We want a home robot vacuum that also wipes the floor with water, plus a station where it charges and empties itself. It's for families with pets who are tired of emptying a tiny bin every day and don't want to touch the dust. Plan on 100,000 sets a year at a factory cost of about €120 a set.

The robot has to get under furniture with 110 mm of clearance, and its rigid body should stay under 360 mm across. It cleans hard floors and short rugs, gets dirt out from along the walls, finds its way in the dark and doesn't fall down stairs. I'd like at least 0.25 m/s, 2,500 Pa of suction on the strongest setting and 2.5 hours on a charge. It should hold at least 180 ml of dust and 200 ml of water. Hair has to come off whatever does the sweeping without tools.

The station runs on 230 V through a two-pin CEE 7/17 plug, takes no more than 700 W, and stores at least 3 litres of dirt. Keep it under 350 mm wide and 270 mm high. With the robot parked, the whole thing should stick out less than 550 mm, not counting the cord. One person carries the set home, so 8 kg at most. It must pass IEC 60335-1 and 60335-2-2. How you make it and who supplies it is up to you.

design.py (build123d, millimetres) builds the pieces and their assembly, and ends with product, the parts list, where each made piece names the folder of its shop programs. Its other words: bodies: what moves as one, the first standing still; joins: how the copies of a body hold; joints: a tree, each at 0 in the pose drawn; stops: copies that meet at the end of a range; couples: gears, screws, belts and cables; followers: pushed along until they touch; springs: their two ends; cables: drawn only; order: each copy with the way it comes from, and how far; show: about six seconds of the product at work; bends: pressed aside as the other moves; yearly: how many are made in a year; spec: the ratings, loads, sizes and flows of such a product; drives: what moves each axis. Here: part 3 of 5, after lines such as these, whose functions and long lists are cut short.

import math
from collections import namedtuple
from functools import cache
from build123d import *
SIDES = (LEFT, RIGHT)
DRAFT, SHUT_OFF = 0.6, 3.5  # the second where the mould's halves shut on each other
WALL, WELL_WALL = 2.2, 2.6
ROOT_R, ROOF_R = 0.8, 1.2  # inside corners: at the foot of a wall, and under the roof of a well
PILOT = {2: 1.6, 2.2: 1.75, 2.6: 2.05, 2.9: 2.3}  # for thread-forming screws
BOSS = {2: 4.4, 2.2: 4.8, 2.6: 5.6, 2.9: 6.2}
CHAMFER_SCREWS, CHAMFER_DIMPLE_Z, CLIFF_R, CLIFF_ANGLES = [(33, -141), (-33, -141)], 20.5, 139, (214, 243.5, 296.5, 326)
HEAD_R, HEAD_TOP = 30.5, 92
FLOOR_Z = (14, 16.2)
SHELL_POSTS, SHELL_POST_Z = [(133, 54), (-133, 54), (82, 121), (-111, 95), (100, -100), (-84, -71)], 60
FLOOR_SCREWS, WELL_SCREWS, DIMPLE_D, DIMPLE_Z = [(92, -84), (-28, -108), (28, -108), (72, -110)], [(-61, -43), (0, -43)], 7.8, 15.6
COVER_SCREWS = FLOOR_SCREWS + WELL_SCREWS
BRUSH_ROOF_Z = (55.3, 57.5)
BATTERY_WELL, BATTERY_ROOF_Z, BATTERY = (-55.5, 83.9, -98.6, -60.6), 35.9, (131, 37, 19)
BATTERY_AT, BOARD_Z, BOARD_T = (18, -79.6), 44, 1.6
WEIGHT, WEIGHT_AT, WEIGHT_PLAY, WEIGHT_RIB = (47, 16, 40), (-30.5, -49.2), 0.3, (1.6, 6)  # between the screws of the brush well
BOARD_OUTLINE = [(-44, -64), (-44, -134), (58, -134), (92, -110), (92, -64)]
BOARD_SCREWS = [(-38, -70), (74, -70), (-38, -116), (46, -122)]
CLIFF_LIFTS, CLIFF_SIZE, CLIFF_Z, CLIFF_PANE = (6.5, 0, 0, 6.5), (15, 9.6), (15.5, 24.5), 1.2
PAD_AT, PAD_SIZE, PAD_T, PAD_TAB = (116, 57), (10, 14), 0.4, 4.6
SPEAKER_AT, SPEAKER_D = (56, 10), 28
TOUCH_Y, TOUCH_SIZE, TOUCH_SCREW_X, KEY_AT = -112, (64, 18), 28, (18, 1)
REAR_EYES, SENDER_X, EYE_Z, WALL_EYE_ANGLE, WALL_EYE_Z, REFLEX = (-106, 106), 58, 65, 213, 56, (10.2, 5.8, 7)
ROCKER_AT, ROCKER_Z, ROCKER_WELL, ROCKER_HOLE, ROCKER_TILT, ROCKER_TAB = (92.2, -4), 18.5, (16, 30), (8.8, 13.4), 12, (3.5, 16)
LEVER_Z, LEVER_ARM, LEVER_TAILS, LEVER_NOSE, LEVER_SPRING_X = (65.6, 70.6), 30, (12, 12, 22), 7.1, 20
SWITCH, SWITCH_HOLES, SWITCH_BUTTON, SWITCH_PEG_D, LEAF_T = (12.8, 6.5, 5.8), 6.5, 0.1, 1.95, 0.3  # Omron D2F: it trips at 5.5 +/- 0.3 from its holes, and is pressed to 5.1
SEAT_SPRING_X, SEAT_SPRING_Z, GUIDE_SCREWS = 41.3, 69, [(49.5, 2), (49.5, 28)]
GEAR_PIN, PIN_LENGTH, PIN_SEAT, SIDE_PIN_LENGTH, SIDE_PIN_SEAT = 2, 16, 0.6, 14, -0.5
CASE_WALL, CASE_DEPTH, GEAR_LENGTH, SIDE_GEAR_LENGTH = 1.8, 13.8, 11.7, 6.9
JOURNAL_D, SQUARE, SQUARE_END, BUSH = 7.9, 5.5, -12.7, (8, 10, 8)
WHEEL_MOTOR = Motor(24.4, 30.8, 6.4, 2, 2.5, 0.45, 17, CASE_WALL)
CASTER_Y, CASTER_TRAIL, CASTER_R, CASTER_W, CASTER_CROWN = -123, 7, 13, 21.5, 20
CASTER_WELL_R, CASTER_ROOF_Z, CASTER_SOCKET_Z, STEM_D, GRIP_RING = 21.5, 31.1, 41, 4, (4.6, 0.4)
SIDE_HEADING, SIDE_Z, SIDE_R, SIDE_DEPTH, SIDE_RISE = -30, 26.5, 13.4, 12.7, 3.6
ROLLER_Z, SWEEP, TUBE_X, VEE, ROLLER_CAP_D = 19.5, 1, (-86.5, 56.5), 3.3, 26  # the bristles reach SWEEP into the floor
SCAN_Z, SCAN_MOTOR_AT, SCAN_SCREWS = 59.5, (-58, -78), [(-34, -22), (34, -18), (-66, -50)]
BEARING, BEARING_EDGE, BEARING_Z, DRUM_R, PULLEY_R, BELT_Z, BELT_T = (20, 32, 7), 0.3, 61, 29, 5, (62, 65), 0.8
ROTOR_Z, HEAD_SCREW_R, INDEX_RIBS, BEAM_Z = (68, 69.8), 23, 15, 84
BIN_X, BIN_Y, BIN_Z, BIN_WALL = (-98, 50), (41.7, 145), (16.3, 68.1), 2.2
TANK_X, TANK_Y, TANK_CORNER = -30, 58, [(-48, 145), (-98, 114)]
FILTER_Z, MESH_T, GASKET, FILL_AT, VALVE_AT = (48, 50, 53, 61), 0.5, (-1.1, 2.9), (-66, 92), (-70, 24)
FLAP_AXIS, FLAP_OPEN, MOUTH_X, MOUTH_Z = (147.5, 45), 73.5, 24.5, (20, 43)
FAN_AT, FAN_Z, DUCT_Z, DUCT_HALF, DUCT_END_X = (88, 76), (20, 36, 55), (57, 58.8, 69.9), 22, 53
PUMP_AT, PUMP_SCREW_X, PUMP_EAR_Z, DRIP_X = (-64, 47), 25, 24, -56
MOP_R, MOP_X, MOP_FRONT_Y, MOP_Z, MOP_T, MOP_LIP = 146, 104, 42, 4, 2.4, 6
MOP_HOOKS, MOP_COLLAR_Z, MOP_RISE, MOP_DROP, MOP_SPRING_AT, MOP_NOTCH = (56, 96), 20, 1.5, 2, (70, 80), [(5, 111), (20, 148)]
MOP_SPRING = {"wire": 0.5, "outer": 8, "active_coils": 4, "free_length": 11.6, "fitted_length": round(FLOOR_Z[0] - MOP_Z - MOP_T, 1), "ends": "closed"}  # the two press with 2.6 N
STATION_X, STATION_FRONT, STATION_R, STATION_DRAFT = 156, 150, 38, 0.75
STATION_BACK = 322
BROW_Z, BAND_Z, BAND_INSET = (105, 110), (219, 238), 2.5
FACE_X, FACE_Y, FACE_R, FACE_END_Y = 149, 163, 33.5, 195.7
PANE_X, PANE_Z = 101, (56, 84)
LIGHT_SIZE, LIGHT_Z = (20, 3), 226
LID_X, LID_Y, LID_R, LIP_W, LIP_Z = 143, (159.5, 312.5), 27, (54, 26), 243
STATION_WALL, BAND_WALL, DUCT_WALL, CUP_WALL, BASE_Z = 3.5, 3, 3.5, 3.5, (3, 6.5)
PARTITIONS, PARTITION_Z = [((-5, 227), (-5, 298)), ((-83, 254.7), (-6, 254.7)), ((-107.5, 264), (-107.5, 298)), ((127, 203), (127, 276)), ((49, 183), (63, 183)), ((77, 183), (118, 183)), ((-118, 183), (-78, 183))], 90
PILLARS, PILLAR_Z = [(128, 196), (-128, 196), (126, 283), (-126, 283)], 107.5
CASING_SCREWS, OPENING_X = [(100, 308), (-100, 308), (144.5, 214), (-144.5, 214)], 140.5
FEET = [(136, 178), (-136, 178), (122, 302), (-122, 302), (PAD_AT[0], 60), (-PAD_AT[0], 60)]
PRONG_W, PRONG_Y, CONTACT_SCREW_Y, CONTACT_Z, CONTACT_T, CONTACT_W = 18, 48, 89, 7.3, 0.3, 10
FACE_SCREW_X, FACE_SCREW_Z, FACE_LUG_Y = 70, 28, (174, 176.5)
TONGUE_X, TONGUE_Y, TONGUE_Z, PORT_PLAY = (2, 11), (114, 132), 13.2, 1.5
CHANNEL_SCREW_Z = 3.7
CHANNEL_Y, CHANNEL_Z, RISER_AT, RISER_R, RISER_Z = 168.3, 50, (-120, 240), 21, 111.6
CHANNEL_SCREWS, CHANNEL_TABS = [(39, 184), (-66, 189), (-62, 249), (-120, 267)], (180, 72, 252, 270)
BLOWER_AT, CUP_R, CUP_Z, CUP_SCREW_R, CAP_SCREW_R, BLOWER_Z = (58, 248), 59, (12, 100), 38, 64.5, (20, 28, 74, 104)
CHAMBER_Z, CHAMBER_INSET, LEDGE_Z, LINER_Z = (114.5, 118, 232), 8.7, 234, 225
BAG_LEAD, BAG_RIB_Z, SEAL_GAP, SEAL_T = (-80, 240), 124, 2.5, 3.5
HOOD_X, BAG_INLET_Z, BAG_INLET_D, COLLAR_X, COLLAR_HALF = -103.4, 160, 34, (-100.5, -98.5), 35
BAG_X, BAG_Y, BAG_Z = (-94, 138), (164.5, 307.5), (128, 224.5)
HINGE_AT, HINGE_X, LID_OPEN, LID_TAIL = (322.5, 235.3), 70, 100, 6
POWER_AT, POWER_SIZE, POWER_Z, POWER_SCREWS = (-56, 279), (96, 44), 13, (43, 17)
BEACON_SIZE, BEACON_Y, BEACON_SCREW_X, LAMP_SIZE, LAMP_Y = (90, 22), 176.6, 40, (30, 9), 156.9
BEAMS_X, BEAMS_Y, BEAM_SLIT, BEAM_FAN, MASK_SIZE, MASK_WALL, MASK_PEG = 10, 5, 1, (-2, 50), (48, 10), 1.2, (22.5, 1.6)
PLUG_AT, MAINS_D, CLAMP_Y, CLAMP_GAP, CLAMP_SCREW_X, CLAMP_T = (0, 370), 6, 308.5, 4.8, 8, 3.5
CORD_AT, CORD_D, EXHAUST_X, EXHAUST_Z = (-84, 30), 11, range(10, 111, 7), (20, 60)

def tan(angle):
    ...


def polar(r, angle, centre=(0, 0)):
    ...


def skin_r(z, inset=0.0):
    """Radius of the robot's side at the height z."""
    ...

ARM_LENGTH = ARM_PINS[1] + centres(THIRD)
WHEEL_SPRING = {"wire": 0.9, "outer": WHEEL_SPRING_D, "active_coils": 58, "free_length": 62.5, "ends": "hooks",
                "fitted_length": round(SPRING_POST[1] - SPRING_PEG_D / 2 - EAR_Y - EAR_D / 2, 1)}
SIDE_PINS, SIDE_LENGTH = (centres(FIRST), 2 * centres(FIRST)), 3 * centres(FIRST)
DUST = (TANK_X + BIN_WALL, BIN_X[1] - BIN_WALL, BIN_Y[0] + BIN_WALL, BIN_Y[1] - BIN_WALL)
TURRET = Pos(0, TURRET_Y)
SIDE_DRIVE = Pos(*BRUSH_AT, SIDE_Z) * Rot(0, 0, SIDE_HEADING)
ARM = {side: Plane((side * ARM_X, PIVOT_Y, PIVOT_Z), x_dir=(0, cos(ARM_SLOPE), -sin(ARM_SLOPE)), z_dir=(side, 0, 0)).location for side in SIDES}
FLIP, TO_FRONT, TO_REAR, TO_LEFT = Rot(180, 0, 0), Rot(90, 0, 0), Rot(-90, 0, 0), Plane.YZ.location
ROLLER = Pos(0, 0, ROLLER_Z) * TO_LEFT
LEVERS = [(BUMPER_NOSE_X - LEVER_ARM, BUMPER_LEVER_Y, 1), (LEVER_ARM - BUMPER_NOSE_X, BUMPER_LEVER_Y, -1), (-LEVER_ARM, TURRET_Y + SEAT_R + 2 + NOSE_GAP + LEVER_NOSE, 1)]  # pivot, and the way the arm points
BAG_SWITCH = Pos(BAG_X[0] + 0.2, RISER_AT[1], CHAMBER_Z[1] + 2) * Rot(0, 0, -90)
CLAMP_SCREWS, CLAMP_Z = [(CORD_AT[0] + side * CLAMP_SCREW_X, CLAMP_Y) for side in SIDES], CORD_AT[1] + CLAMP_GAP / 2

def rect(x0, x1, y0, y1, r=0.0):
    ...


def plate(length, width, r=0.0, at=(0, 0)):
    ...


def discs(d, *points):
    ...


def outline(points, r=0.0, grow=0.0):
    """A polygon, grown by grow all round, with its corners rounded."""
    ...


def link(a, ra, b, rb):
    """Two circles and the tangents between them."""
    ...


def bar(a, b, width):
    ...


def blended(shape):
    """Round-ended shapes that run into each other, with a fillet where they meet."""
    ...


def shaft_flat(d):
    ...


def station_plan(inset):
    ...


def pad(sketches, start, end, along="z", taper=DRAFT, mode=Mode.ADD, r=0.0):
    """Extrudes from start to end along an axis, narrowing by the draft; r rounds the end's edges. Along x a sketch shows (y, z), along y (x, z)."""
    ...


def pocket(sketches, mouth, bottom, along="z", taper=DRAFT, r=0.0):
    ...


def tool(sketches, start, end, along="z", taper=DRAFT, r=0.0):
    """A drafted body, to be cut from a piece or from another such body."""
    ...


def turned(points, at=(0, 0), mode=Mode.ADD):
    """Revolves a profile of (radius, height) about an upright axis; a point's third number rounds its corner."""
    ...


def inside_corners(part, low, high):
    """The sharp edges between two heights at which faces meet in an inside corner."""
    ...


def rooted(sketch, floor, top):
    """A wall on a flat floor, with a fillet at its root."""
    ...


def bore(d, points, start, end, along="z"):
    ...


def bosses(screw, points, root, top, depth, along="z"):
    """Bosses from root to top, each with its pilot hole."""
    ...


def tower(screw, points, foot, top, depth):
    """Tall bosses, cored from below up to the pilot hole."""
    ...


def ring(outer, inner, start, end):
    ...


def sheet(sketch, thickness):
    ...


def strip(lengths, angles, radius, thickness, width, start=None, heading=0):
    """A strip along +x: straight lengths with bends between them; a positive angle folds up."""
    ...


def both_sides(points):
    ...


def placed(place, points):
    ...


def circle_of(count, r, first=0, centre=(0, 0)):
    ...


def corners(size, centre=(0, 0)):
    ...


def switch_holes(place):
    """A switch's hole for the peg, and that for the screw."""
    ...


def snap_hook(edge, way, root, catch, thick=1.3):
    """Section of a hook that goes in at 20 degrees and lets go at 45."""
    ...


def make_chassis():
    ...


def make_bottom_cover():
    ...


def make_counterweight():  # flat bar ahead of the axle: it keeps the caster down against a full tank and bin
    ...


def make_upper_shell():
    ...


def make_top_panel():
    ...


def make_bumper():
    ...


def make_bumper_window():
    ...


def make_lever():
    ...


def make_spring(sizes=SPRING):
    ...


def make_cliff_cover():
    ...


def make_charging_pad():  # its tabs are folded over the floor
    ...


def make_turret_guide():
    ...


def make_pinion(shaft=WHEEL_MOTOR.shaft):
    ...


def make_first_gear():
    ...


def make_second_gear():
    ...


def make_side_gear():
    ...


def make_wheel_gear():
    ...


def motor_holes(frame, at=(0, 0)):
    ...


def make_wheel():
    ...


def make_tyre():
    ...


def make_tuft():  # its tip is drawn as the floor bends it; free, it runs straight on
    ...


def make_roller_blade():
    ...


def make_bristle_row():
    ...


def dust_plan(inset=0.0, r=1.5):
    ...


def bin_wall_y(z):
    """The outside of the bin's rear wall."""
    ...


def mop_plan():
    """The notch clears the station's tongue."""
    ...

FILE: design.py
def make_mop_plate():
    """It floats on two springs, guided by four hooks; its ribs stop it upward and the barbs downward."""
    top, front = MOP_Z + MOP_T, MOP_FRONT_Y
    drips = [(x, PUMP_AT[1]) for x in range(-80, 81, 32)]
    lip = outline([(front, MOP_Z), (front, top), (front - MOP_LIP + 1, top + MOP_LIP - 1), (front - MOP_LIP, top + MOP_LIP - 1), (front - MOP_LIP, MOP_Z + MOP_LIP)])
    with BuildPart() as part:
        pad(mop_plan(), MOP_Z, top, taper=0)
        pad(lip, -MOP_X, MOP_X, "x", 0)  # it rides up on sills and rugs
        pad(rect(-92, 92, PUMP_AT[1] - 4.4, PUMP_AT[1] + 4.4, 3) - rect(-90.6, 90.6, PUMP_AT[1] - 3, PUMP_AT[1] + 3, 1.6), top - 0.5, top + 3)  # the water runs along this trough
        pad([rect(side * x - 0.7, side * x + 0.7, *span) for side in SIDES for x, span in ((96, (43, 92)), (45, (56, 124)))] + [rect(-0.7, 0.7, 56, 106)], top - 0.5, FLOOR_Z[0] - MOP_RISE)
        seat = MOP_SPRING["outer"] - 2 * MOP_SPRING["wire"] + 0.09  # the springs' end coils grip these rings
        pad(discs(seat, *both_sides([MOP_SPRING_AT])) - discs(seat - 2.4, *both_sides([MOP_SPRING_AT])), top, top + 1.5, taper=0)
        bore(2, drips, MOP_Z, top)
        for side in SIDES:
            add(tool(snap_hook(MOP_X, side, top, MOP_COLLAR_Z + MOP_DROP, 1.9), front, MOP_R, "y", 0) & tool([rect(-200, 200, y - 4.6, y + 4.6) for y in MOP_HOOKS], top - 1, 30, taper=SHUT_OFF))
    return part.part


def make_mop_cloth():
    return sheet(mop_plan(), MOP_Z)


# Station

def station_inset(z):
    return (BAND_Z[0] - z) * tan(STATION_DRAFT)


def channel_plan(inset=0.0, r=0.0):
    """The duct from the port to the riser."""
    return rect(inset - 33, 33 - inset, CHANNEL_Y + inset, 194 - inset, r or 4 - inset) + bar((-6, 200), RISER_AT, 2 * (RISER_R - inset))


def channel_tabs(width):
    return [bar(screw, polar(9, angle, screw), width) for screw, angle in zip(CHANNEL_SCREWS, CHANNEL_TABS)]


def tongue_plan(inset=0.0):
    """The wedge that centres the robot's tail as it backs in: it takes 9 to either side, and leaves 0.5."""
    half = [*zip(TONGUE_X, TONGUE_Y), (TONGUE_X[1], FACE_Y - 0.3)]
    return outline(half + [(-x, y) for x, y in half[::-1]], 0.6, -inset)


def make_station_base():
    under, top = BASE_Z
    prongs = [rect(side * PAD_AT[0] - PRONG_W / 2, side * PAD_AT[0] + PRONG_W / 2, PRONG_Y, 180, 7) for side in SIDES]
    contacts = both_sides([(PAD_AT[0], CONTACT_SCREW_Y)])
    edge = station_inset(top)
    with BuildPart() as part:
        pad(rect(edge - STATION_X, STATION_X - edge, FACE_Y - 3, STATION_BACK - edge, STATION_R - edge) + prongs, under, top)
        guards = [rect(x - 7.4, x + 7.4, PRONG_Y + 1.6, FACE_Y + 10, 5.4) - rect(x - 5.4, x + 5.4, PRONG_Y + 3.6, FACE_Y + 5, 3.4) - rect(x - 8, x + 8, FACE_Y - 2, 200) for x, _ in contacts]
        pad(guards, top - 1, top + 3)
        walls = [bar(a, b, 4) for a, b in PARTITIONS]  # round the mains board and the motor
        pad(blended(walls[0] + walls[1]), top - 1, PARTITION_Z)
        pad(blended(discs(17, *PILLARS) + walls[2:]), top - 1, PILLAR_Z)
        fillet(inside_corners(part, top, top), ROOT_R)
        pad(rect(-106, 106, FACE_Y - 2.2, FACE_Y - 0.2), top - 1, top + 3)
        pad(tongue_plan(), under, TONGUE_Z)
        pocket(tongue_plan(2.4), TONGUE_Z, top)
        pocket(discs(11, *PILLARS), under, PILLAR_Z - 2.2)
        bore(3.3, PILLARS, PILLAR_Z - 2.5, PILLAR_Z + 0.5)
        # Forks that the black panel is screwed to
        for side in SIDES:
            x = side * FACE_SCREW_X
            pad(rect(x - 7, x + 7, FACE_LUG_Y[0] - 0.25, FACE_LUG_Y[1] + 0.25), top - 1, FACE_SCREW_Z + 4)
            pocket(rect(x - 1.6, x + 1.6, FACE_LUG_Y[0] - 1, FACE_LUG_Y[1] + 1), FACE_SCREW_Z + 5, FACE_SCREW_Z - 1.5)
        bosses(2.6, circle_of(3, CUP_SCREW_R, 0, BLOWER_AT), top - 1, CUP_Z[0], 7.3)
        bosses(2.6, corners(POWER_SCREWS, POWER_AT), top - 1, POWER_Z, 7.5)
        pad(discs(BOSS[2.2], *contacts), under + 1, 0.4)
        pad([discs(BOSS[2.2], at) + plate(2, 12, at=at) for at in contacts], top - 1, CONTACT_Z)  # seats of the contacts
        bore(PILOT[2.2], contacts, CONTACT_Z, 0)
        pad([plate(6, 2, at=(x, y - 26)) for x, y in contacts], top - 1, top + 3.5)  # these keep the contacts from being bent flat
        pocket(channel_plan(DUCT_WALL), under, top)
        pocket(channel_plan(-0.3), under, under + 1.4)
        bore(3.2, CASING_SCREWS, under, top)
        bore(9.7, CHANNEL_SCREWS, under, top + 1)
    return part.part

@cache
def station_shell_blank():
    top, foot, wall = BAND_Z[0], BASE_Z[1], STATION_WALL
    slope, edge = 35, station_inset(BROW_Z[1])
    brow = lambda inset, z: tool(station_plan(edge + inset - 2 * tan(slope)), z + 2, z + BROW_Z[0] - BROW_Z[1] + 0.4 * inset, taper=slope)
    # Behind the black panel the recess leans, for the mould's shut-off
    half = [(STATION_X + 2.5, FACE_END_Y - 5.7), (OPENING_X - 2, FACE_END_Y + 8.3)]
    hidden = lambda inset, z: extrude(outline(half + [(-x, y) for x, y in half[::-1]], grow=inset), z, dir=(0, -tan(SHUT_OFF), 1), mode=Mode.PRIVATE)
    recess = lambda inset, z: tool(rect(-200, 200, 100, FACE_END_Y + 1.3 + inset), 0, z + 1) + hidden(inset, z + 1) - brow(inset, z)
    with BuildPart() as part:
        pad(station_plan(0), top, foot, taper=STATION_DRAFT)
        fillet(part.edges().group_by(Axis.Z)[-1], 0.8)
        add(recess(0, BROW_Z[1]), mode=Mode.SUBTRACT)
        add(tool(station_plan(wall), top, foot + wall, taper=STATION_DRAFT, r=wall / 2) - recess(wall, BROW_Z[1] + 0.6 * wall), mode=Mode.SUBTRACT)
        # Open floor, with bosses on its flange, and two lugs behind the black panel
        jambs = [rect(side * OPENING_X, side * STATION_X, FACE_Y, CASING_SCREWS[2][1]) for side in SIDES]
        pocket(rect(-146.5, 146.5, FACE_Y + 7, 302.5, 30) - discs(13, *CASING_SCREWS[2:]) - jambs - rect(-200, 200, 302, 400), BROW_Z[1] + 2, foot - 1)
        pad([rect(side * 50, side * 70, FACE_Y + wall + 0.2, FACE_Y + wall + 2.4) for side in SIDES], BROW_Z[0] + 1, BROW_Z[0] - 6)
        pad(discs(BOSS[2.9] + 0.2, *CASING_SCREWS), foot + 1, foot + 9)
        bore(PILOT[2.9], CASING_SCREWS, foot, foot + 7.8)
        # Saddle of the cord's clamp, between its two bosses
        pad(bar(*CLAMP_SCREWS, 2.6), foot + 1, CLAMP_Z - CLAMP_GAP)
        tower(2.9, CLAMP_SCREWS, foot, CLAMP_Z, 8)
    return part.part


def station_shell_openings():
    """Exhaust slots and the cord's hole in the rear wall."""
    return tool([discs(CORD_D + 0.6, CORD_AT)] + [rect(x - 1.9, x + 1.9, *EXHAUST_Z, 1.4) for x in EXHAUST_X], STATION_BACK + 26, STATION_BACK - 8, "y")


def make_station_shell():
    with BuildPart() as part:
        add(station_shell_blank())
        add(station_shell_openings(), mode=Mode.SUBTRACT)
    return part.part


def make_cord_clamp():  # it squeezes the cord's jacket by a fifth
    screws = both_sides([(CLAMP_SCREW_X, 0)])
    with BuildPart() as part:
        pad(bar(*screws, 7.4), 0, CLAMP_T)
        bore(3.2, screws, 0, CLAMP_T)
    return part.part


def make_black_panel():
    foot, top, wall = BASE_Z[1], BROW_Z[0] - 0.1, STATION_WALL
    screws = both_sides([(FACE_SCREW_X, FACE_SCREW_Z)])
    with BuildPart() as part:
        pad(rect(-FACE_X, FACE_X, FACE_Y, 260, FACE_R) - rect(wall - FACE_X, FACE_X - wall, FACE_Y + wall, 270, FACE_R - wall), 0, top + 1, taper=0)
        pad(rect(-200, 200, foot, top), FACE_END_Y, FACE_Y - 1, "y", mode=Mode.INTERSECT)
        bosses(2.6, screws, FACE_Y + 1, FACE_LUG_Y[0], 6.5, "y")
        pocket([rect(-PANE_X, PANE_X, *PANE_Z, 4), port_mouth(3.7)], FACE_Y, FACE_Y + wall, "y")
        pocket([rect(x - 2.5, x + 2.5, 0, foot + 5, 1.5) for x, _ in both_sides([PAD_AT])], FACE_Y - 1, FACE_Y + wall + 1, "y")  # for the contacts' leads
    return part.part


def make_station_window():
    back, middle = FACE_Y + STATION_WALL, sum(PANE_Z) / 2
    with BuildPart() as part:
        pad(rect(0.15 - PANE_X, PANE_X - 0.15, PANE_Z[0] + 0.15, PANE_Z[1] - 0.15, 3.85), back, FACE_Y + 0.5, "y", 0)
        pad(rect(-PANE_X - 2.5, PANE_X + 2.5, PANE_Z[0] - 2.5, PANE_Z[1] + 2.5, 6) - rect(2 - PANE_X, PANE_X - 2, PANE_Z[0] + 2, PANE_Z[1] - 2, 2), back, back + 1.6, "y", 0)
        bosses(2.2, both_sides([(BEACON_SCREW_X, middle)]), back - 1, BEACON_Y, 8, "y")
    return part.part


def make_beacon_mask():
    """A dark cell round each of the three lamps. The middle one shines through a slit; the others fan out to their own side, and overlap on the centre line."""
    front, z, (length, high) = FACE_Y + STATION_WALL, sum(PANE_Z) / 2 + BEAMS_Y, MASK_SIZE
    near, far = (BEAMS_X + (BEACON_Y - front - 1) * tan(angle) for angle in BEAM_FAN)
    across = lambda x0, x1, r=0.0: rect(x0, x1, z - high / 2 + MASK_WALL, z + high / 2 - MASK_WALL, r)
    divider = BEAMS_X / 2
    with BuildPart() as part:
        pad(plate(length, high, 1, (0, z)), BEACON_Y, front, "y")
        cells = [across(MASK_WALL / 2 - divider, divider - MASK_WALL / 2, ROOT_R), *(across(side * (divider + MASK_WALL / 2), side * (far + 0.8), ROOT_R) for side in SIDES)]
        pocket(cells, BEACON_Y, front + MASK_WALL, "y", r=MASK_WALL / 2)
        inside = rect(-length, length, z - high / 2 + MASK_WALL + 0.8, z + high / 2 - MASK_WALL - 0.8)
        pocket([opening & inside for opening in (across(-BEAM_SLIT / 2, BEAM_SLIT / 2), *(across(side * near, side * far) for side in SIDES))], front, front + MASK_WALL, "y", 0)
        pad(discs(MASK_PEG[1] - 0.1, *both_sides([(MASK_PEG[0], z)])), BEACON_Y, BEACON_Y + BOARD_T, "y", 0)
    return part.part


def port_mouth(grow):
    """The station's port, wider than the robot's mouth."""
    return rect(-MOUTH_X - PORT_PLAY - grow, MOUTH_X + PORT_PLAY + grow, MOUTH_Z[0] - grow, MOUTH_Z[1] + grow, 1.5 + grow)


def docked_robot(gap):
    return turned([(0, 10), (skin_r(10, -gap), 10), (skin_r(60, -gap), 60), (0, 60)], mode=Mode.PRIVATE)


def make_port_sleeve():
    back = FACE_Y + STATION_WALL
    with BuildPart() as part:
        pad(port_mouth(3.6), back, 154, "y", 1)
        pad(port_mouth(6), back, CHANNEL_Y + 0.6, "y", 0)
        pocket(port_mouth(0.7), CHANNEL_Y + 1, 153, "y")
        add(docked_robot(SEAL_GAP), mode=Mode.SUBTRACT)
    return part.part


def make_port_seal():  # soft enough for the wheels to squeeze
    with BuildPart() as part:
        pad(port_mouth(3.5) - port_mouth(0.1), FACE_Y, 153, "y")
        add(docked_robot(SEAL_GAP), mode=Mode.INTERSECT)
        add(docked_robot(SEAL_GAP - SEAL_T), mode=Mode.SUBTRACT)
    return part.part


def channel_wall(inset=0.0, r=0.0):
    """The duct's wall, which turns in a bend where its two straights meet."""
    bend = DUCT_WALL / 2 + inset
    return offset(offset(channel_plan(inset, r), bend, mode=Mode.PRIVATE), -bend, mode=Mode.PRIVATE)


@cache
def station_duct_blank():
    foot = BASE_Z[1]
    with BuildPart() as part:
        pad(channel_wall(), foot, CHANNEL_Z)
        add(rooted(discs(2 * RISER_R - 1.6, RISER_AT), CHANNEL_Z, RISER_Z) & tool(channel_plan(), foot, RISER_Z))
        pad(channel_tabs(7), foot, foot + 2, taper=0)
        pad(discs(BOSS[2.9], *CHANNEL_SCREWS), foot + 1, foot + 10)
        pocket(channel_wall(DUCT_WALL, 2.5), foot, CHANNEL_Z - DUCT_WALL, r=DUCT_WALL / 2)
        pocket(discs(2 * (RISER_R - DUCT_WALL) - 1.6, RISER_AT), CHANNEL_Z - DUCT_WALL - 2, RISER_Z - DUCT_WALL, r=ROOT_R)
        bore(30, [RISER_AT], RISER_Z - DUCT_WALL, RISER_Z)
        bore(PILOT[2.9], CHANNEL_SCREWS, foot, foot + 8.6)
    return part.part


def station_duct_mouth():
    return tool(port_mouth(1), CHANNEL_Y - 25, CHANNEL_Y + DUCT_WALL + 1.5, "y")


def make_station_duct():
    with BuildPart() as part:
        add(station_duct_blank())
        add(station_duct_mouth(), mode=Mode.SUBTRACT)
    return part.part


def make_service_cover():
    top = BASE_Z[0]
    with BuildPart() as part:
        pad(channel_plan() + channel_tabs(11), top, top - 2, taper=0)
        pad(discs(9, *CHANNEL_SCREWS), top, BASE_Z[1])
        bore(6.2, CHANNEL_SCREWS, top - 2, CHANNEL_SCREW_Z)
        bore(3.5, CHANNEL_SCREWS, top, BASE_Z[1])
    return part.part


def make_service_seal():
    return sheet(channel_plan() - channel_plan(DUCT_WALL - 0.1), 2)


CONTACT_RISE, CONTACT_PRELOAD = 13.7, 2.5
CONTACT_STRIP = ([12, 25.2, 4.5], [CONTACT_RISE, -45], 2, CONTACT_T, CONTACT_W)


def make_contact():  # it is bent further than it sits: the pad presses it down 1.6, with 0.6 N
    with BuildPart() as part:
        strip(*CONTACT_STRIP)
        bore(2.4, [(6, 0)], -1, 1)
    return part.part


def make_motor_cup():
    foot, top = CUP_Z
    ears = circle_of(3, CAP_SCREW_R, 60)
    with BuildPart() as part:
        pad(discs(2 * CUP_R), top, foot, r=1.5 * CUP_WALL)
        pad([bar(ear, (0, 0), 8) for ear in ears], top, top - 2, taper=0)
        pad(discs(BOSS[2.6] + 0.2, *ears), top - 1, top - 8)
        pocket(discs(2 * (CUP_R - CUP_WALL)), top, foot + CUP_WALL, r=CUP_WALL / 2)
        add(rooted(discs(44.6), foot + CUP_WALL, foot + 12) - tool(discs(39.8), foot + 1, foot + 13, taper=-DRAFT))
        bore(PILOT[2.6], ears, top, top - 6.8)
        bore(2.9, circle_of(3, CUP_SCREW_R), foot, foot + CUP_WALL)
        bore(20, [polar(CUP_SCREW_R, k * 120 + angle) for k in range(3) for angle in (40, 80)], foot, foot + CUP_WALL)
    return part.part


def make_motor_cap():
    foot, top = CUP_Z[1], RISER_Z
    ears = circle_of(3, CAP_SCREW_R, 60)
    with BuildPart() as part:
        pad(discs(2 * CUP_R), foot, top, r=ROOF_R + CUP_WALL)
        pad([bar(ear, (0, 0), 8) for ear in ears], foot, foot + 2, taper=0)
        pocket(discs(2 * (CUP_R - CUP_WALL) - 0.2), foot, BLOWER_Z[3] + 5, r=ROOF_R)
        bore(48, [(0, 0)], BLOWER_Z[3] + 5, top)
        bore(2.9, ears, foot, foot + 2)
    return part.part


def make_upper_ring():  # it is stretched 2 % over the fan's case
    top = BLOWER_Z[3]
    with BuildPart() as part:
        turned([(45, top), (51, top), (51, top - 10), (54.8, top - 10), (55.4, top + 3.5), (50, top + 3.5), (49.3, top + 5.7), (48.3, top + 5.7), (47.6, top + 3.5), (45, top + 3.5)])
    return part.part


def make_lower_ring():
    foot = CUP_Z[0] + CUP_WALL
    with BuildPart() as part:
        turned([(9, foot), (20.1, foot), (20.1, foot + 12), (14.8, foot + 12), (14.8, BLOWER_Z[0] + 0.5), (9, BLOWER_Z[0] + 0.5)])
    return part.part


def make_foam_liner():
    foot, top = CUP_Z[0] + 6, BLOWER_Z[2] - 4
    r = lambda z: CUP_R - CUP_WALL - (CUP_Z[1] - z) * tan(DRAFT)
    with BuildPart() as part:
        turned([(r(foot) - 4.4, foot), (r(foot), foot), (r(top), top), (r(top) - 3.8, top)])
    return part.part


def make_chamber_seal():
    return sheet(discs(66) - discs(50), 4)


def make_riser_seal():
    return sheet(discs(42) - discs(31), 4)


def hood_plan(inset):
    return rect(RISER_AT[0] - 19 + inset, HOOD_X + 0.45 - inset, RISER_AT[1] - 24 + inset, RISER_AT[1] + 24 - inset, 4.5 - inset)


def make_bag_chamber():
    under, floor, top = CHAMBER_Z
    y = RISER_AT[1]
    rail = lambda way: outline([(x, y + way * (COLLAR_HALF + out)) for x, out in ((COLLAR_X[0] - 1.5, 0.1), (COLLAR_X[0] - 1.5, 2.7), (COLLAR_X[1] + 2.7, 2.7), (COLLAR_X[1] + 2.7, -4), (COLLAR_X[1] + 0.1, -4), (COLLAR_X[1] + 0.1, 0.1))])
    with BuildPart() as part:
        pad(station_plan(CHAMBER_INSET), top, under, r=1.5 * STATION_WALL)
        pocket(station_plan(CHAMBER_INSET + STATION_WALL), top, floor, r=STATION_WALL / 2)
        bosses(2.9, PILLARS, under + 1, PILLAR_Z, 8.5)
        pad([rail(way) for way in (-1, 1)], floor - 1, BAG_INLET_Z + 10)
        pad([rect(x - 0.8, x + 0.8, 172, 300) for x in (-74, -56, -38, -20, -2, 112, 128)], floor - 1, BAG_RIB_Z)  # air passes under the bag
        pad(discs(87.6, BLOWER_AT) - discs(84, BLOWER_AT), floor - 1, BAG_RIB_Z - 0.5)
        pad(hood_plan(-1.4) - hood_plan(-0.15), floor - 0.5, floor + 1.5, taper=0)  # it locates the inlet hood
        seat, (peg, screw) = BAG_SWITCH.position.Z, switch_holes(BAG_SWITCH)
        pad(discs(BOSS[2], peg, screw), floor - 0.5, seat)
        pad(discs(BOSS[2], screw), under + 0.5, under - 1)
        pad(discs(SWITCH_PEG_D, peg), seat - 0.5, seat + 4)
        bore(PILOT[2], [screw], seat, seat - 4.8)
        spokes = Sketch() + [Pos(*BLOWER_AT) * Rot(0, 0, angle) * plate(60, 3) for angle in (0, 60, 120)] + (discs(31, BLOWER_AT) - discs(27, BLOWER_AT))  # no finger reaches the motor
        pocket([discs(48, BLOWER_AT) - spokes, discs(30, RISER_AT), discs(5, BAG_LEAD)], under, floor)
    return part.part


@cache
def inlet_hood_blank():
    foot = CHAMBER_Z[1]
    with BuildPart() as part:
        pad(hood_plan(0), foot, BAG_INLET_Z + 25)
        pocket(hood_plan(2.6), foot, BAG_INLET_Z + 22.4, r=1)
    return part.part


def inlet_hood_mouth():
    return tool(discs(BAG_INLET_D + 0.5, (RISER_AT[1], BAG_INLET_Z)), HOOD_X + 25, HOOD_X - 4, "x")


def make_inlet_hood():
    with BuildPart() as part:
        add(inlet_hood_blank())
        add(inlet_hood_mouth(), mode=Mode.SUBTRACT)
    return part.part


def make_collar_seal():
    return sheet(discs(BAG_INLET_D + 10) - discs(BAG_INLET_D), 4)


def make_bag_collar():
    y = RISER_AT[1]
    with BuildPart() as part:
        pad(rect(y - COLLAR_HALF, y + COLLAR_HALF, CHAMBER_Z[1], LINER_Z - 0.2, 4), *COLLAR_X, "x", 0)
        pad(discs(BAG_INLET_D + 6, (y, BAG_INLET_Z)), COLLAR_X[1] - 1, BAG_X[0], "x")
        bore(BAG_INLET_D + 2, [(y, BAG_INLET_Z)], COLLAR_X[0], BAG_X[0], "x")
        cam = [(x, CHAMBER_Z[1] + z) for x, z in ((COLLAR_X[1] - 1, 0.3), (COLLAR_X[1], 0.3), (BAG_X[0], 4.8), (BAG_X[0], 8), (COLLAR_X[1] - 1, 8))]
        pad(outline(cam), y - 6, y - 4, "y", 0)  # it presses the leaf of the bag switch
        pocket(bar((y - 14, LINER_Z - 16), (y + 14, LINER_Z - 16), 16), *COLLAR_X, "x", 0)
    return part.part


def make_fan_filter():
    return sheet(discs(83), 3)


def make_fan_grille():
    with BuildPart() as part:
        pad(discs(83.4), 0, 2.2, taper=0)
        spokes = Sketch() + [Rot(0, 0, angle) * plate(90, 3) for angle in (0, 45, 90, 135)]
        pocket([discs(d) - discs(d - 14) - spokes for d in (38, 58, 78)], 0, 2.2, taper=0)
    return part.part


def lid_plan(inset=0.0):
    return rect(inset - LID_X, LID_X - inset, LID_Y[0] + inset, LID_Y[1] - inset, LID_R - inset)


def finger_bay(grow):
    return rect(-LIP_W[0] / 2 - grow, LIP_W[0] / 2 + grow, STATION_FRONT, LID_Y[0] + 14 + grow, 3 + grow)


def lid_tongue(inset, end):
    """It flares into the lid, to spread the hinge's load."""
    half = [(HINGE_X + 18 - inset, LID_Y[1] - 1 - inset), (HINGE_X - inset, LID_Y[1] + 4.2 - inset), (HINGE_X - inset, end)]
    return outline(half + [(-x, y) for x, y in half[::-1]])


@cache
def top_band_blank():
    foot, top = BAND_Z
    y, z = HINGE_AT
    stop_y, stop_z = polar(LID_TAIL - 0.5, -LID_OPEN, HINGE_AT)
    with BuildPart() as part:
        pad(station_plan(BAND_INSET), foot, top, taper=2)
        chamfer(part.edges().group_by(Axis.Z)[-1], 1)
        pad(station_plan(STATION_WALL + 0.15), foot, foot - 4)
        # Lugs of the hinge, and the ribs that the open lid's tail bears on; the station tips at half the load that they bear
        pad([rect(side * HINGE_X, side * (HINGE_X + 4.2), STATION_BACK - 5, y + 4.5) for side in SIDES], foot, top - 0.2)
        pad([rect(x - 1, x + 1, STATION_BACK - 4, stop_y + 0.11) for x in range(-65, 66, 26)], foot, stop_z)
        pocket(station_plan(BAND_INSET + BAND_WALL) - lid_plan(-2.1), foot - 4, top - 2.2, taper=1)
        pocket(lid_plan(-2.9), foot - 4, CHAMBER_Z[2], taper=-1.5)
        # The shut lid lies on the upper step, which takes the suction's load; its seal lies on the lower
        pocket(lid_plan(-0.5) + lid_tongue(0, STATION_BACK), top, z)
        pocket(lid_plan(1), z + 0.5, LEDGE_Z)
        pocket(lid_plan(4.4) - finger_bay(5.2), CHAMBER_Z[2] - 0.5, LEDGE_Z + 0.5, taper=0)
        pocket(rect(-HINGE_X, HINGE_X, STATION_BACK - 3.6, STATION_BACK), top, z - 3)
        # Tongues that locate the chamber
        middle, out = (STATION_FRONT + STATION_BACK) / 2, CHAMBER_INSET - 0.75
        tongues = [plate(1.2, 12, at=at) for at in corners((STATION_X - out, 36), (0, middle))] + [plate(12, 1.2, at=at) for at in corners((90, middle - STATION_FRONT - out), (0, middle))]
        pad(tongues, top - 1.5, CHAMBER_Z[2] - 1.5)
    return part.part


def light_slot(grow=0.0):
    length, high = LIGHT_SIZE
    return bar(((high - length) / 2, LIGHT_Z), ((length - high) / 2, LIGHT_Z), high + 2 * grow)


def top_band_openings():
    """The light's slot, and the holes of the hinge pins."""
    return [tool(light_slot(0.25), STATION_FRONT - 22, STATION_FRONT + 6.5, "y"), *(tool(discs(1.97, HINGE_AT), side * (STATION_X + 25), side * (HINGE_X - 1), "x", 0) for side in SIDES)]


def make_top_band():
    with BuildPart() as part:
        add(top_band_blank())
        add(top_band_openings(), mode=Mode.SUBTRACT)
    return part.part


def make_light_pipe():
    back = LAMP_Y - 1.1
    with BuildPart() as part:
        pad(light_slot(-0.04), back, STATION_FRONT + BAND_INSET + 0.3, "y")
        pad(plate(*LAMP_SIZE, 1, (0, LIGHT_Z)) - light_slot(-0.6), back, LAMP_Y, "y", 0)  # it carries the light board
    return part.part


def lip_arch(inset, foot):
    """The finger lip, seen from the front."""
    wide, narrow = LIP_W[0] / 2 + BAND_Z[1] - foot - 2 * inset, LIP_W[1] / 2 - 0.3 * inset
    with BuildSketch(mode=Mode.PRIVATE) as sketch:
        Polygon((-wide, foot), (wide, foot), (narrow, LIP_Z - inset), (-narrow, LIP_Z - inset), align=None)
        fillet(sketch.vertices().group_by(Axis.Y)[-1], 14 - inset)
    return sketch.sketch


def lip_ramp(inset):
    """The finger lip, seen from the side."""
    front, end, foot = LID_Y[0], LID_Y[0] + 18 - 2.6 * inset, HINGE_AT[1] - 5
    return outline([(front - 5, foot), (front - 5, LIP_Z + 1), (front + 4, LIP_Z + 1 - inset), (end, BAND_Z[1] - 1 - 0.4 * inset), (end, foot)])


@cache
def lid_blank():
    top, (y, z), front = BAND_Z[1], HINGE_AT, LID_Y[0]
    lip = tool(lip_arch(0, top - 1), front - 1, front + 20, "y", 0) & tool(lip_ramp(0), -40, 40, "x", 0) & tool(lid_plan(), z, LIP_Z + 1, taper=1)
    scoop = tool(lip_arch(1.7, z - 1), front - 2, front + 20, "y", 0) & tool(lip_ramp(2), -40, 40, "x", 0)
    with BuildPart() as part:
        pad(lid_plan() + lid_tongue(0.4, y + LID_TAIL), z, top, taper=1)
        add(lip)
        add(scoop, mode=Mode.SUBTRACT)
        pad(lid_plan(4.3) - finger_bay(5.2) - (lid_plan(5.35) - finger_bay(6.35)), z + 0.5, z - 1, taper=0)  # it locates the liner
        for side in SIDES:  # knuckles
            pad(discs(2 * (top - z) - 0.4, HINGE_AT), side * (HINGE_X - 8), side * (HINGE_X - 0.5), "x", 0)
    return part.part


def lid_eyes():
    return [tool(discs(2.1, HINGE_AT), side * (STATION_X + 25), side * (HINGE_X - 9), "x", 0) for side in SIDES]


def make_lid():
    with BuildPart() as part:
        add(lid_blank())
        add(lid_eyes(), mode=Mode.SUBTRACT)
    return part.part


def make_lid_liner():  # it stiffens the lid against the suction
    top, foot = HINGE_AT[1], LINER_Z
    with BuildPart() as part:
        pad(lid_plan(5.5) - finger_bay(6.5), top, foot, taper=1)
        pocket(lid_plan(8) - finger_bay(9), top, foot + 3.2, taper=1, r=ROOF_R)
        ribs = [rect(x - 0.9, x + 0.9, LID_Y[0] + (22 if abs(x) < 40 else 7.5), LID_Y[1] - 7.5) for x in range(-120, 121, 24)] + [rect(7 - LID_X, LID_X - 7, y - 0.9, y + 0.9) for y in range(192, 289, 24)]
        pad(ribs, foot + 2, top)
    return part.part


def make_lid_seal():
    return sheet(lid_plan(1.15) - finger_bay(1) - (lid_plan(4.25) - finger_bay(5)), 2)


# Circuit boards, bare

def make_main_board():
    return sheet(outline(BOARD_OUTLINE, 2) - discs(2.9, *BOARD_SCREWS), BOARD_T)


def make_touch_board():
    return sheet(plate(*TOUCH_SIZE, 2) - discs(2.5, *both_sides([(TOUCH_SCREW_X, 0)])), 1)


def make_power_board():
    return sheet(plate(*POWER_SIZE, 2) - discs(2.9, *corners(POWER_SCREWS)), BOARD_T)


def make_beacon_board():
    return sheet(plate(*BEACON_SIZE, 2) - discs(2.5, *both_sides([(BEACON_SCREW_X, 0)])) - discs(MASK_PEG[1], *both_sides([(MASK_PEG[0], BEAMS_Y)])), BOARD_T)


def make_light_board():
    return sheet(plate(LAMP_SIZE[0], LAMP_SIZE[1] + 5, 1, (0, -2.5)), 1)


# Bought parts

def make_screw(d, length, head, high, point):
    with BuildPart() as part:
        turned([(0, -length), (point[0] / 2, -length), (d / 2, point[1] - length), (d / 2, 0), (head / 2, 0), (head / 2, 0.55 * high), (head / 3, high), (0, high)])
        pocket(plate(head / 2, 0.6) + plate(0.6, head / 2), high, 0.4 * high, taper=0)
    return part.part


def make_tapping(d, length):
    return make_screw(d, length, round(1.9 * d, 1), 0.83 * d, (0.2 * d, 0.8 * d))


def make_pin(d, length):
    with BuildPart() as part:
        pad(discs(d), 0, length, taper=0)
        chamfer(part.edges().filter_by(GeomType.CIRCLE), d / 10)
    return part.part


def make_clip():
    """An open ring of round wire: it closes into the stem's groove, so that the caster pulls out by hand for cleaning."""
    outer, wire = GRIP_RING
    with BuildPart() as part:
        revolve(Plane.XZ * discs(wire, ((outer - wire) / 2, 0)), Axis.Z, 300)
    return part.part


def make_motor_can(frame):
    """Front face at z = 0, with two tapped holes."""
    with BuildPart() as part:
        pad(discs(frame.d), 0, -frame.length, taper=0)
        chamfer(part.edges().filter_by(GeomType.CIRCLE), 0.6)
        pad(discs(frame.boss), 0, 1.5, taper=0)
        pocket(discs(frame.d - 7), -4.2, 1.5 - frame.length, taper=0)
        pocket(discs(frame.shaft + 0.06), 1.5, -frame.length, taper=0)
        pocket(discs(frame.screw, *motor_holes(frame)), 0, -4, taper=0)
    return part.part


def make_motor_rotor(frame, shaft, tail=0.0):
    with BuildPart() as part:
        pad(discs(frame.d - 7.8), -4.4, 1.7 - frame.length, taper=0)
        pad(discs(frame.shaft), -frame.length - tail, shaft - 5.4, taper=0)
        pad(shaft_flat(frame.shaft), shaft - 5.4, shaft, taper=0)
    return part.part


def make_encoder_board():
    with BuildPart() as part:
        pad(discs(22) - discs(4), 0, -1.2, taper=0)
        pad([plate(3, 4, at=polar(8.6, angle)) for angle in (0, 180)], -1.2, -3, taper=0)
    return part.part


def make_switch():
    """A microswitch on its side; its button, pressed, ends at the origin."""
    length, high, thick = SWITCH
    with BuildPart() as part:
        pad(rect(-length / 2, length / 2, SWITCH_BUTTON, SWITCH_BUTTON + high), 0, thick, taper=0)
        pad(plate(1.2, 2.9, at=(0, thick / 2)), SWITCH_BUTTON, 0, "y", 0)
        pocket(discs(2.1, *switch_holes(Pos())), 0, thick, taper=0)
    return part.part


def make_switch_leaf():  # drawn pressed flat; free, its tip stands 3 off, and the switch trips on the way
    root, tip = 0.3 - SWITCH[0] / 2, SWITCH[0] / 2 - 0.2
    with BuildPart() as part:
        pad(plate(LEAF_T, SWITCH_BUTTON + 0.15, at=(root, (SWITCH_BUTTON - 0.15) / 2)) + bar((root, -LEAF_T / 2), (tip, -LEAF_T / 2), LEAF_T + 0.02), 1.4, 4.4, taper=0)
    return part.part


def make_main_switch():
    """A rocker switch's case; the panel's face is z = 0, and a barb at each end catches behind it."""
    width, length = (size - 0.1 for size in ROCKER_HOLE)
    with BuildPart() as part:
        pad(plate(10.5, 15, 0.5), 0, 1.8, taper=0)
        pad(plate(width, length), 0, -10, taper=0)
        pad([outline([(way * length / 2, -WALL - 0.02), (way * (length / 2 + 0.6), -WALL - 0.02), (way * length / 2, -7)]) for way in (-1, 1)], -2, 2, "x", 0)
        pad([plate(2.8, 0.5, at=(0, way * ROCKER_TAB[0])) for way in (-1, 1)], -10, -ROCKER_TAB[1], taper=0)
        pocket(plate(6.8, 12), 1.8, -3, taper=0)
        pocket(discs(2.06), -width / 2, width / 2, "x", 0)
    return part.part


def make_rocker():
    with BuildPart() as part:
        pad(outline([(-5, -2), (5, -2), (5, 3.4), (0, 2.8), (-5, 3.4)]), -3.3, 3.3, "x", 0)
        pad(discs(2), -4.2, 4.2, "x", 0)
    return part.part


def make_sender():
    """A 5 mm lamp that looks along +z; its tip is the origin."""
    with BuildPart() as part:
        pad(discs(5), 0, -7.6, taper=0)
        fillet(part.edges().sort_by(Axis.Z)[-1], 2)
        pad(discs(5.8), -7.6, -8.6, taper=0)
    return part.part


def make_reflex_sensor(proud=0.0):
    """Lamp and transistor look along -z, with a dark wall between them."""
    with BuildPart() as part:
        pad(plate(*REFLEX[:2]), 2.5, REFLEX[2], taper=0)
        pad(discs(3, (-2.7, 0), (2.7, 0)), 2.5, 0, taper=0)
        pad(plate(1, REFLEX[1]), 2.5, -proud, taper=0)
    return part.part


def make_receiver():
    """It looks along +z; the tip of its lens is the origin."""
    with BuildPart() as part:
        pad(plate(7, 7), -5, -8, taper=0)
        pad(discs(4.95), -5, 0, taper=0)
    return part.part


def make_speaker():
    with BuildPart() as part:
        turned([(0, 0), (SPEAKER_D / 2, 0), (SPEAKER_D / 2, 5), (SPEAKER_D / 2 - 1.5, 5), (4, 3), (0, 3.8)])
    return part.part


def make_battery():
    length, width, high = BATTERY
    with BuildPart() as part:
        pad(bar(((high - width) / 2, high / 2), ((width - high) / 2, high / 2), high), -length / 2, length / 2, "x", 0)
        pad(plate(11, high / 2, at=(10, high / 2)), -length / 2, -length / 2 - 7, "x", 0)  # socket and plug, which are reached once the pack is lowered
    return part.part


def make_battery_pad():
    return sheet(plate(80, 18, 2, (15, 0)), 4)


def fan_plan(inset, nozzle):
    return discs(63 - 2 * inset, (-3, -1.5)) + rect(-34.4 + inset, -13 - inset, -1.5, nozzle)


def make_fan_housing():
    foot, floor, top = FAN_Z
    with BuildPart() as part:
        pad(fan_plan(0, 58), floor, top, taper=0)
        pad(discs(30), floor, foot, taper=0)
        pocket(fan_plan(1.5, 60), floor + 1.5, top - 1.5, taper=0)
        pocket(discs(22), foot + 3, floor - 1.5, taper=0)
        pocket(discs(3.06), foot + 1, floor + 1.5, taper=0)
        bore(26, [(0, 0)], top - 1.5, top)
    return part.part


def impeller(outer, eye, low, high, count):
    """Back plate, swept blades and shroud."""
    pad(discs(outer), low, low + 1, taper=0)
    pad([Rot(0, 0, k * 360 / count) * bar((eye / 2 + 0.6, 0), polar(outer / 2 - 0.7, 40), 1) for k in range(count)], low + 1, high - 1, taper=0)
    pad(discs(outer) - discs(eye), high - 1, high, taper=0)


def make_fan_impeller():
    foot, floor, top = FAN_Z
    with BuildPart() as part:
        impeller(52, 24, top - 11, top - 2, 9)
        pad(discs(3), foot + 1.2, top - 11, taper=0)
        pad(discs(21), foot + 3.2, floor - 1.7, taper=0)
    return part.part


def make_pump():
    foot = FLOOR_Z[1]
    with BuildPart() as part:
        pad(plate(40, 15, 3), foot, foot + 16, taper=0)
        pad(bar((-PUMP_SCREW_X, 0), (PUMP_SCREW_X, 0), 7), PUMP_EAR_Z, PUMP_EAR_Z + 2, taper=0)
        bore(2.9, both_sides([(PUMP_SCREW_X, 0)]), PUMP_EAR_Z, PUMP_EAR_Z + 2)
        spigot = (VALVE_AT[0] - PUMP_AT[0], VALVE_AT[1])
        pad(discs(3.5, spigot) - discs(2, spigot), 7, 16, "y", 0)
        pad(discs(3.5, (DRIP_X - PUMP_AT[0], 0)) - discs(2, (DRIP_X - PUMP_AT[0], 0)), foot, MOP_Z + 5.6, taper=0)
    return part.part


def make_tank_valve():
    """The tank's wall lies between its flange and its barb."""
    with BuildPart() as part:
        turned([(1.6, 1), (5.5, 1), (5.5, 0), (4.2, 0), (4.2, -BIN_WALL), (4.75, -BIN_WALL), (4.75, -BIN_WALL - 0.8), (3, -5.5), (1.6, -5.5)])
    return part.part


def make_hepa_filter():
    low, high = FILTER_Z[2:]
    pleats = [(DUST[2] + 4.5 + k * (DUST[3] - DUST[2] - 9) / 30, (low + 0.5, high - 1.5)[k % 2]) for k in range(31)]
    with BuildPart() as part:
        pad(dust_plan(GASKET[1]) - dust_plan(GASKET[1] + 2.6), low, high, taper=0)
        pad(outline(pleats + [(y, z + 1) for y, z in pleats[::-1]]), DUST[0] + 4.5, DUST[1] - 4.5, "x", 0)
    return part.part


def make_flap_spring():
    """A coil about z, and its two legs."""
    with BuildPart() as part:
        pad(discs(4.2) - discs(3.4), 0, 3, taper=0)
        pad(bar((0.9, -1.7), (0.2, -6), 0.4), 0, 0.4, taper=0)
        pad(bar((0.2, 1.9), (bin_wall_y(FLAP_AXIS[1] + 8) - FLAP_AXIS[0] + 0.2, 8), 0.4), 2.6, 3, taper=0)
    return part.part


def make_range_module():
    with BuildPart() as part:
        pad(rect(-17, 17, -8, 8, 1), ROTOR_Z[1], HEAD_TOP - 3, taper=0)
        pad([discs(6, (-10, BEAM_Z)), discs(8, (10, BEAM_Z))], 8, 22, "y", 0)
    return part.part


def make_outer_ring():
    """Of the ball bearing 6804."""
    with BuildPart() as part:
        add(ring(BEARING[1], 23.86, 0, BEARING[2]))
        fillet(part.edges().filter_by(GeomType.CIRCLE).group_by(SortBy.RADIUS)[-1], BEARING_EDGE)
    return part.part


def make_belt():
    """As fitted; it is stretched 7 % over the two crowns, so each strand pulls 0.4 N."""
    motor = placed(TURRET.inverse(), [SCAN_MOTOR_AT])[0]
    return sheet(link((0, 0), DRUM_R + BELT_T, motor, PULLEY_R + BELT_T) - link((0, 0), DRUM_R, motor, PULLEY_R), BELT_Z[1] - BELT_Z[0])


def make_blower_frame():
    foot, back, floor, top = BLOWER_Z
    with BuildPart() as part:
        turned([(0, foot), (15, foot), (15, back), (38, back), (38, floor), (52, floor), (52, top), (17, top), (17, top - 1), (51, top - 1), (51, floor + 2), (35, floor + 2), (35, back + 2),
                (4.03, back + 2), (4.03, foot + 2), (0, foot + 2)])
        pad(discs(72) - discs(41) - plate(100, 22), back + 16, floor - 2, taper=0)  # field poles
        pad(plate(72, 8) + discs(22) - discs(8.06), floor - 1, floor + 5, taper=0)
        pocket([plate(24, 10, 3, (0, back + 9))], -50, 50, "y", 0)
    return part.part


def make_blower_rotor():
    foot, back, floor, top = BLOWER_Z
    with BuildPart() as part:
        impeller(92, 34, top - 14, top - 3, 9)
        pad(discs(8), foot + 2.2, top - 14, taper=0)
        pad(discs(40), back + 16, floor - 1.2, taper=0)
        pad(discs(22), back + 3, back + 16, taper=0)
    return part.part


def make_dust_bag():
    with BuildPart() as part:
        for inset, mode in ((0, Mode.ADD), (0.8, Mode.SUBTRACT)):
            inlet = plate(100, 2 * (COLLAR_HALF + 5 + inset), 3 + inset, (BAG_X[0] + inset - 50, RISER_AT[1]))
            plan = rect(inset - BAG_X[1], BAG_X[1] - inset, BAG_Y[0] + inset, BAG_Y[1] - inset, 24 - inset) - finger_bay(5.5 + inset) - inlet
            pad(plan, BAG_Z[0] + inset, BAG_Z[1] - inset, taper=0, mode=mode)
        bore(BAG_INLET_D + 2, [(RISER_AT[1], BAG_INLET_Z)], BAG_X[0] - 1, BAG_X[0] + 2, "x")
    return part.part


def make_foot():
    with BuildPart() as part:
        turned([(0, 0), (5, 0), (4.2, -3), (0, -3)])
    return part.part


def make_grommet():
    wall = CHAMBER_Z[1] - CHAMBER_Z[0]
    with BuildPart() as part:
        turned([(0.9, 1), (4, 1), (4, 0), (2.7, 0), (2.7, -wall), (3.1, -wall), (2, -wall - 2), (0.9, -wall - 2)])
    return part.part


def make_cord_grip():
    seat, behind = CORD_D / 2, -STATION_WALL - 0.3
    with BuildPart() as part:
        turned([(3, behind - 2.2), (seat - 0.6, behind - 2.2), (seat + 0.8, behind), (seat, behind), (seat, 0), (7.5, 0), (7.5, 2), (4.5, 3), (4, 9), (3, 9)])
    return part.part


def make_mains_plug():
    """CEE 7/17: pins of 4.8, 19 apart."""
    with BuildPart() as part:
        pad(discs(36.5, (0, 18.25)), 0, 18, "x", 0)
        pad(plate(26, 16, 6, (0, 18.25)), 0, -24, "x", 8)
        pad(discs(4.8, (-9.5, 18.25), (9.5, 18.25)), 18, 37, "x", 0)
    return part.part


if __name__ == "__main__":
    # Pieces with several copies
    lever, spring, switch, reflex, pinion, first_gear = make_lever(), make_spring(), make_switch(), make_reflex_sensor(), make_pinion(), make_first_gear()

    second_gear, side_gear, wheel_gear, wheel, tyre = make_second_gear(), make_side_gear(), make_wheel_gear(), make_wheel(), make_tyre()
    cliff_cover, charging_pad, contact, guide, tuft, foot = make_cliff_cover(), make_charging_pad(), make_contact(), make_turret_guide(), make_tuft(), make_foot()
    blade, bristle_row, wheel_spring, receiver, encoder = make_roller_blade(), make_bristle_row(), make_spring(WHEEL_SPRING), make_receiver(), make_encoder_board()
    wheel_motor, wheel_rotor, magnet_disc = make_motor_can(WHEEL_MOTOR), make_motor_rotor(WHEEL_MOTOR, 7.5, 5.2), ring(13.6, 2.04, 0, 3)
    gear_pin, side_pin, hinge_pin, bush, washer = make_pin(GEAR_PIN, PIN_LENGTH), make_pin(GEAR_PIN, SIDE_PIN_LENGTH), make_pin(2, 12), ring(BUSH[1], BUSH[0], -BUSH[2], 0), ring(6, 2.7, 0, 0.5)
    motor_screw, small_screw = make_screw(2.5, 5, 5, 2.1, (1.9, 0.3)), make_tapping(2.2, 6.5)
    screw, long_screw, large_screw = make_tapping(2.6, 8), make_tapping(2.6, 10), make_tapping(2.9, 9.5)
    switch_screw, leaf, key_pad = make_tapping(2, 10), make_switch_leaf(), sheet(discs(8), 3)
    short_screw, cliff_sensor, mop_spring = make_screw(2, 3, 4, 1.6, (1.5, 0.25)), make_reflex_sensor(CLIFF_PANE), make_spring(MOP_SPRING)

    # Places
    arms, lid_w, inner_w = [ARM[side] for side in SIDES], CASE_DEPTH + CASE_WALL, CASE_WALL + 0.15
    axles = [arm * Pos(ARM_LENGTH, 0) for arm in arms]
    seats = lambda frame: [Pos(*at, frame.seat) for at in motor_holes(frame)]
    side_motor, scan_motor = SIDE_DRIVE * Pos(SIDE_LENGTH, 0, SIDE_DEPTH + CASE_WALL) * FLIP, Pos(*SCAN_MOTOR_AT, BRUSH_ROOF_Z[1])
    caster, roller_axis, roller_core, fan, blower = Pos(0, CASTER_Y), Pos(0, 0, ROLLER_Z), ROLLER * Rot(0, 0, 45), Pos(*FAN_AT), Pos(*BLOWER_AT)
    lever_z, guide_y, tank_wall = sum(LEVER_Z) / 2, sum(y for _, y in GUIDE_SCREWS) / 2, TANK_Y + (BIN_Z[1] - VALVE_AT[1]) * tan(DRAFT)

    assembly = Compound(children=[
        Pos() * make_station_base(),  # Station base-1
        *[Pos(*at, BASE_Z[0]) * foot for at in FEET],  # Foot
        *[Pos(side * PAD_AT[0], CONTACT_SCREW_Y + 6, CONTACT_Z) * Rot(0, 0, -90) * contact for side in SIDES],  # Contact
        *[Pos(side * PAD_AT[0], CONTACT_SCREW_Y, CONTACT_Z + CONTACT_T) * small_screw for side in SIDES],  # Contact screw
        Pos() * make_black_panel(),  # Black panel-1
        *[Pos(side * FACE_SCREW_X, FACE_LUG_Y[1], FACE_SCREW_Z) * TO_REAR * screw for side in SIDES],  # Panel screw
        Pos() * make_station_window(),  # Station window-1
        Pos(0, BEACON_Y + BOARD_T, sum(PANE_Z) / 2) * TO_FRONT * make_beacon_board(),  # Beacon board-1
        Pos() * make_beacon_mask(),  # Beacon mask-1
        *[Pos(side * BEACON_SCREW_X, BEACON_Y + BOARD_T, sum(PANE_Z) / 2) * TO_REAR * small_screw for side in SIDES],  # Beacon screw
        Pos() * make_port_sleeve(),  # Port sleeve-1
        Pos() * make_port_seal(),  # Port seal-1
        Pos() * make_station_duct(),  # Station duct-1
        Pos() * make_service_cover(),  # Service cover-1
        Pos(0, 0, BASE_Z[0]) * make_service_seal(),  # Service seal-1
        *[Pos(*at, CHANNEL_SCREW_Z) * FLIP * large_screw for at in CHANNEL_SCREWS],  # Service screw
        Pos(*RISER_AT, RISER_Z) * make_riser_seal(),  # Riser seal-1
        Pos(*POWER_AT, POWER_Z) * make_power_board(),  # Power board-1
        *[Pos(*at, POWER_Z + BOARD_T) * screw for at in corners(POWER_SCREWS, POWER_AT)],  # Power board screw
        Pos() * make_station_shell(),  # Station shell-1
        *[Pos(*at, BASE_Z[0]) * FLIP * large_screw for at in CASING_SCREWS],  # Casing screw
        Pos(CORD_AT[0], STATION_BACK - station_inset(CORD_AT[1]), CORD_AT[1]) * TO_REAR * make_cord_grip(),  # Cord grip-1
        Pos(CORD_AT[0], CLAMP_Y, CLAMP_Z) * make_cord_clamp(),  # Cord clamp-1
        *[Pos(*at, CLAMP_Z + CLAMP_T) * large_screw for at in CLAMP_SCREWS],  # Clamp screw
        Pos(*PLUG_AT) * make_mains_plug(),  # Mains plug-1
        blower * make_motor_cup(),  # Motor cup-1
        *[blower * Pos(*at, CUP_Z[0] + CUP_WALL) * long_screw for at in circle_of(3, CUP_SCREW_R)],  # Cup screw
        blower * make_lower_ring(),  # Lower motor ring-1
        blower * make_foam_liner(),  # Foam liner-1
        blower * make_blower_frame(),  # Station motor-1
        blower * make_blower_rotor(),  # Station motor rotor-1
        blower * make_upper_ring(),  # Upper motor ring-1
        blower * make_motor_cap(),  # Motor cap-1
        *[blower * Pos(*at, CUP_Z[1] + 2) * screw for at in circle_of(3, CAP_SCREW_R, 60)],  # Cap screw
        blower * Pos(0, 0, RISER_Z) * make_chamber_seal(),  # Chamber seal-1
        Pos() * make_bag_chamber(),  # Bag chamber-1
        *[Pos(*at, PILLAR_Z - 2.2) * FLIP * large_screw for at in PILLARS],  # Chamber screw
        Pos() * make_inlet_hood(),  # Inlet hood-1
        Pos(HOOD_X, RISER_AT[1], BAG_INLET_Z) * TO_LEFT * make_collar_seal(),  # Collar seal-1
        BAG_SWITCH * switch,  # Bag switch-1
        BAG_SWITCH * leaf,  # Bag switch leaf-1
        Pos(*switch_holes(BAG_SWITCH)[1], BAG_SWITCH.position.Z + SWITCH[2]) * switch_screw,  # Bag switch screw-1
        Pos(*BAG_LEAD, CHAMBER_Z[1]) * make_grommet(),  # Grommet-1
        blower * Pos(0, 0, CHAMBER_Z[1]) * make_fan_filter(),  # Fan filter-1
        blower * Pos(0, 0, CHAMBER_Z[1] + 3) * make_fan_grille(),  # Fan grille-1
        Pos() * make_bag_collar(),  # Bag collar-1
        Pos() * make_dust_bag(),  # Dust bag-1
        Pos() * make_top_band(),  # Top band-1
        Pos() * make_light_pipe(),  # Light pipe-1
        Pos(0, LAMP_Y + 1, LIGHT_Z) * TO_FRONT * make_light_board(),  # Light board-1
        Pos(0, 0, LEDGE_Z) * make_lid_seal(),  # Lid seal-1
        Pos() * make_lid(),  # Lid-1
        Pos() * make_lid_liner(),  # Lid liner-1
        *[Pos(side * (HINGE_X - 1.8) - 6, *HINGE_AT) * TO_LEFT * hinge_pin for side in SIDES],  # Hinge pin

        Pos() * make_chassis(),  # Chassis-1
        Pos() * make_bottom_cover(),  # Bottom cover-1
        Pos(*WEIGHT_AT, FLOOR_Z[0]) * make_counterweight(),  # Counterweight-1
        *[Pos(*at, z - 1.2) * FLIP * screw for screws, z in ((COVER_SCREWS, DIMPLE_Z), (CHAMFER_SCREWS, CHAMFER_DIMPLE_Z)) for at in screws],  # Cover screw
        Pos() * make_upper_shell(),  # Upper shell-1
        *[Pos(*at, SHELL_POST_Z - 2) * FLIP * large_screw for at in SHELL_POSTS],  # Shell screw
        Pos() * make_top_panel(),  # Top panel-1
        Pos() * make_bumper(),  # Bumper-1
        Pos() * make_bumper_window(),  # Bumper window-1
        *[Pos(x, y, lever_z) * Rot(0, 90 - 90 * way, 0) * lever for x, y, way in LEVERS],  # Lever
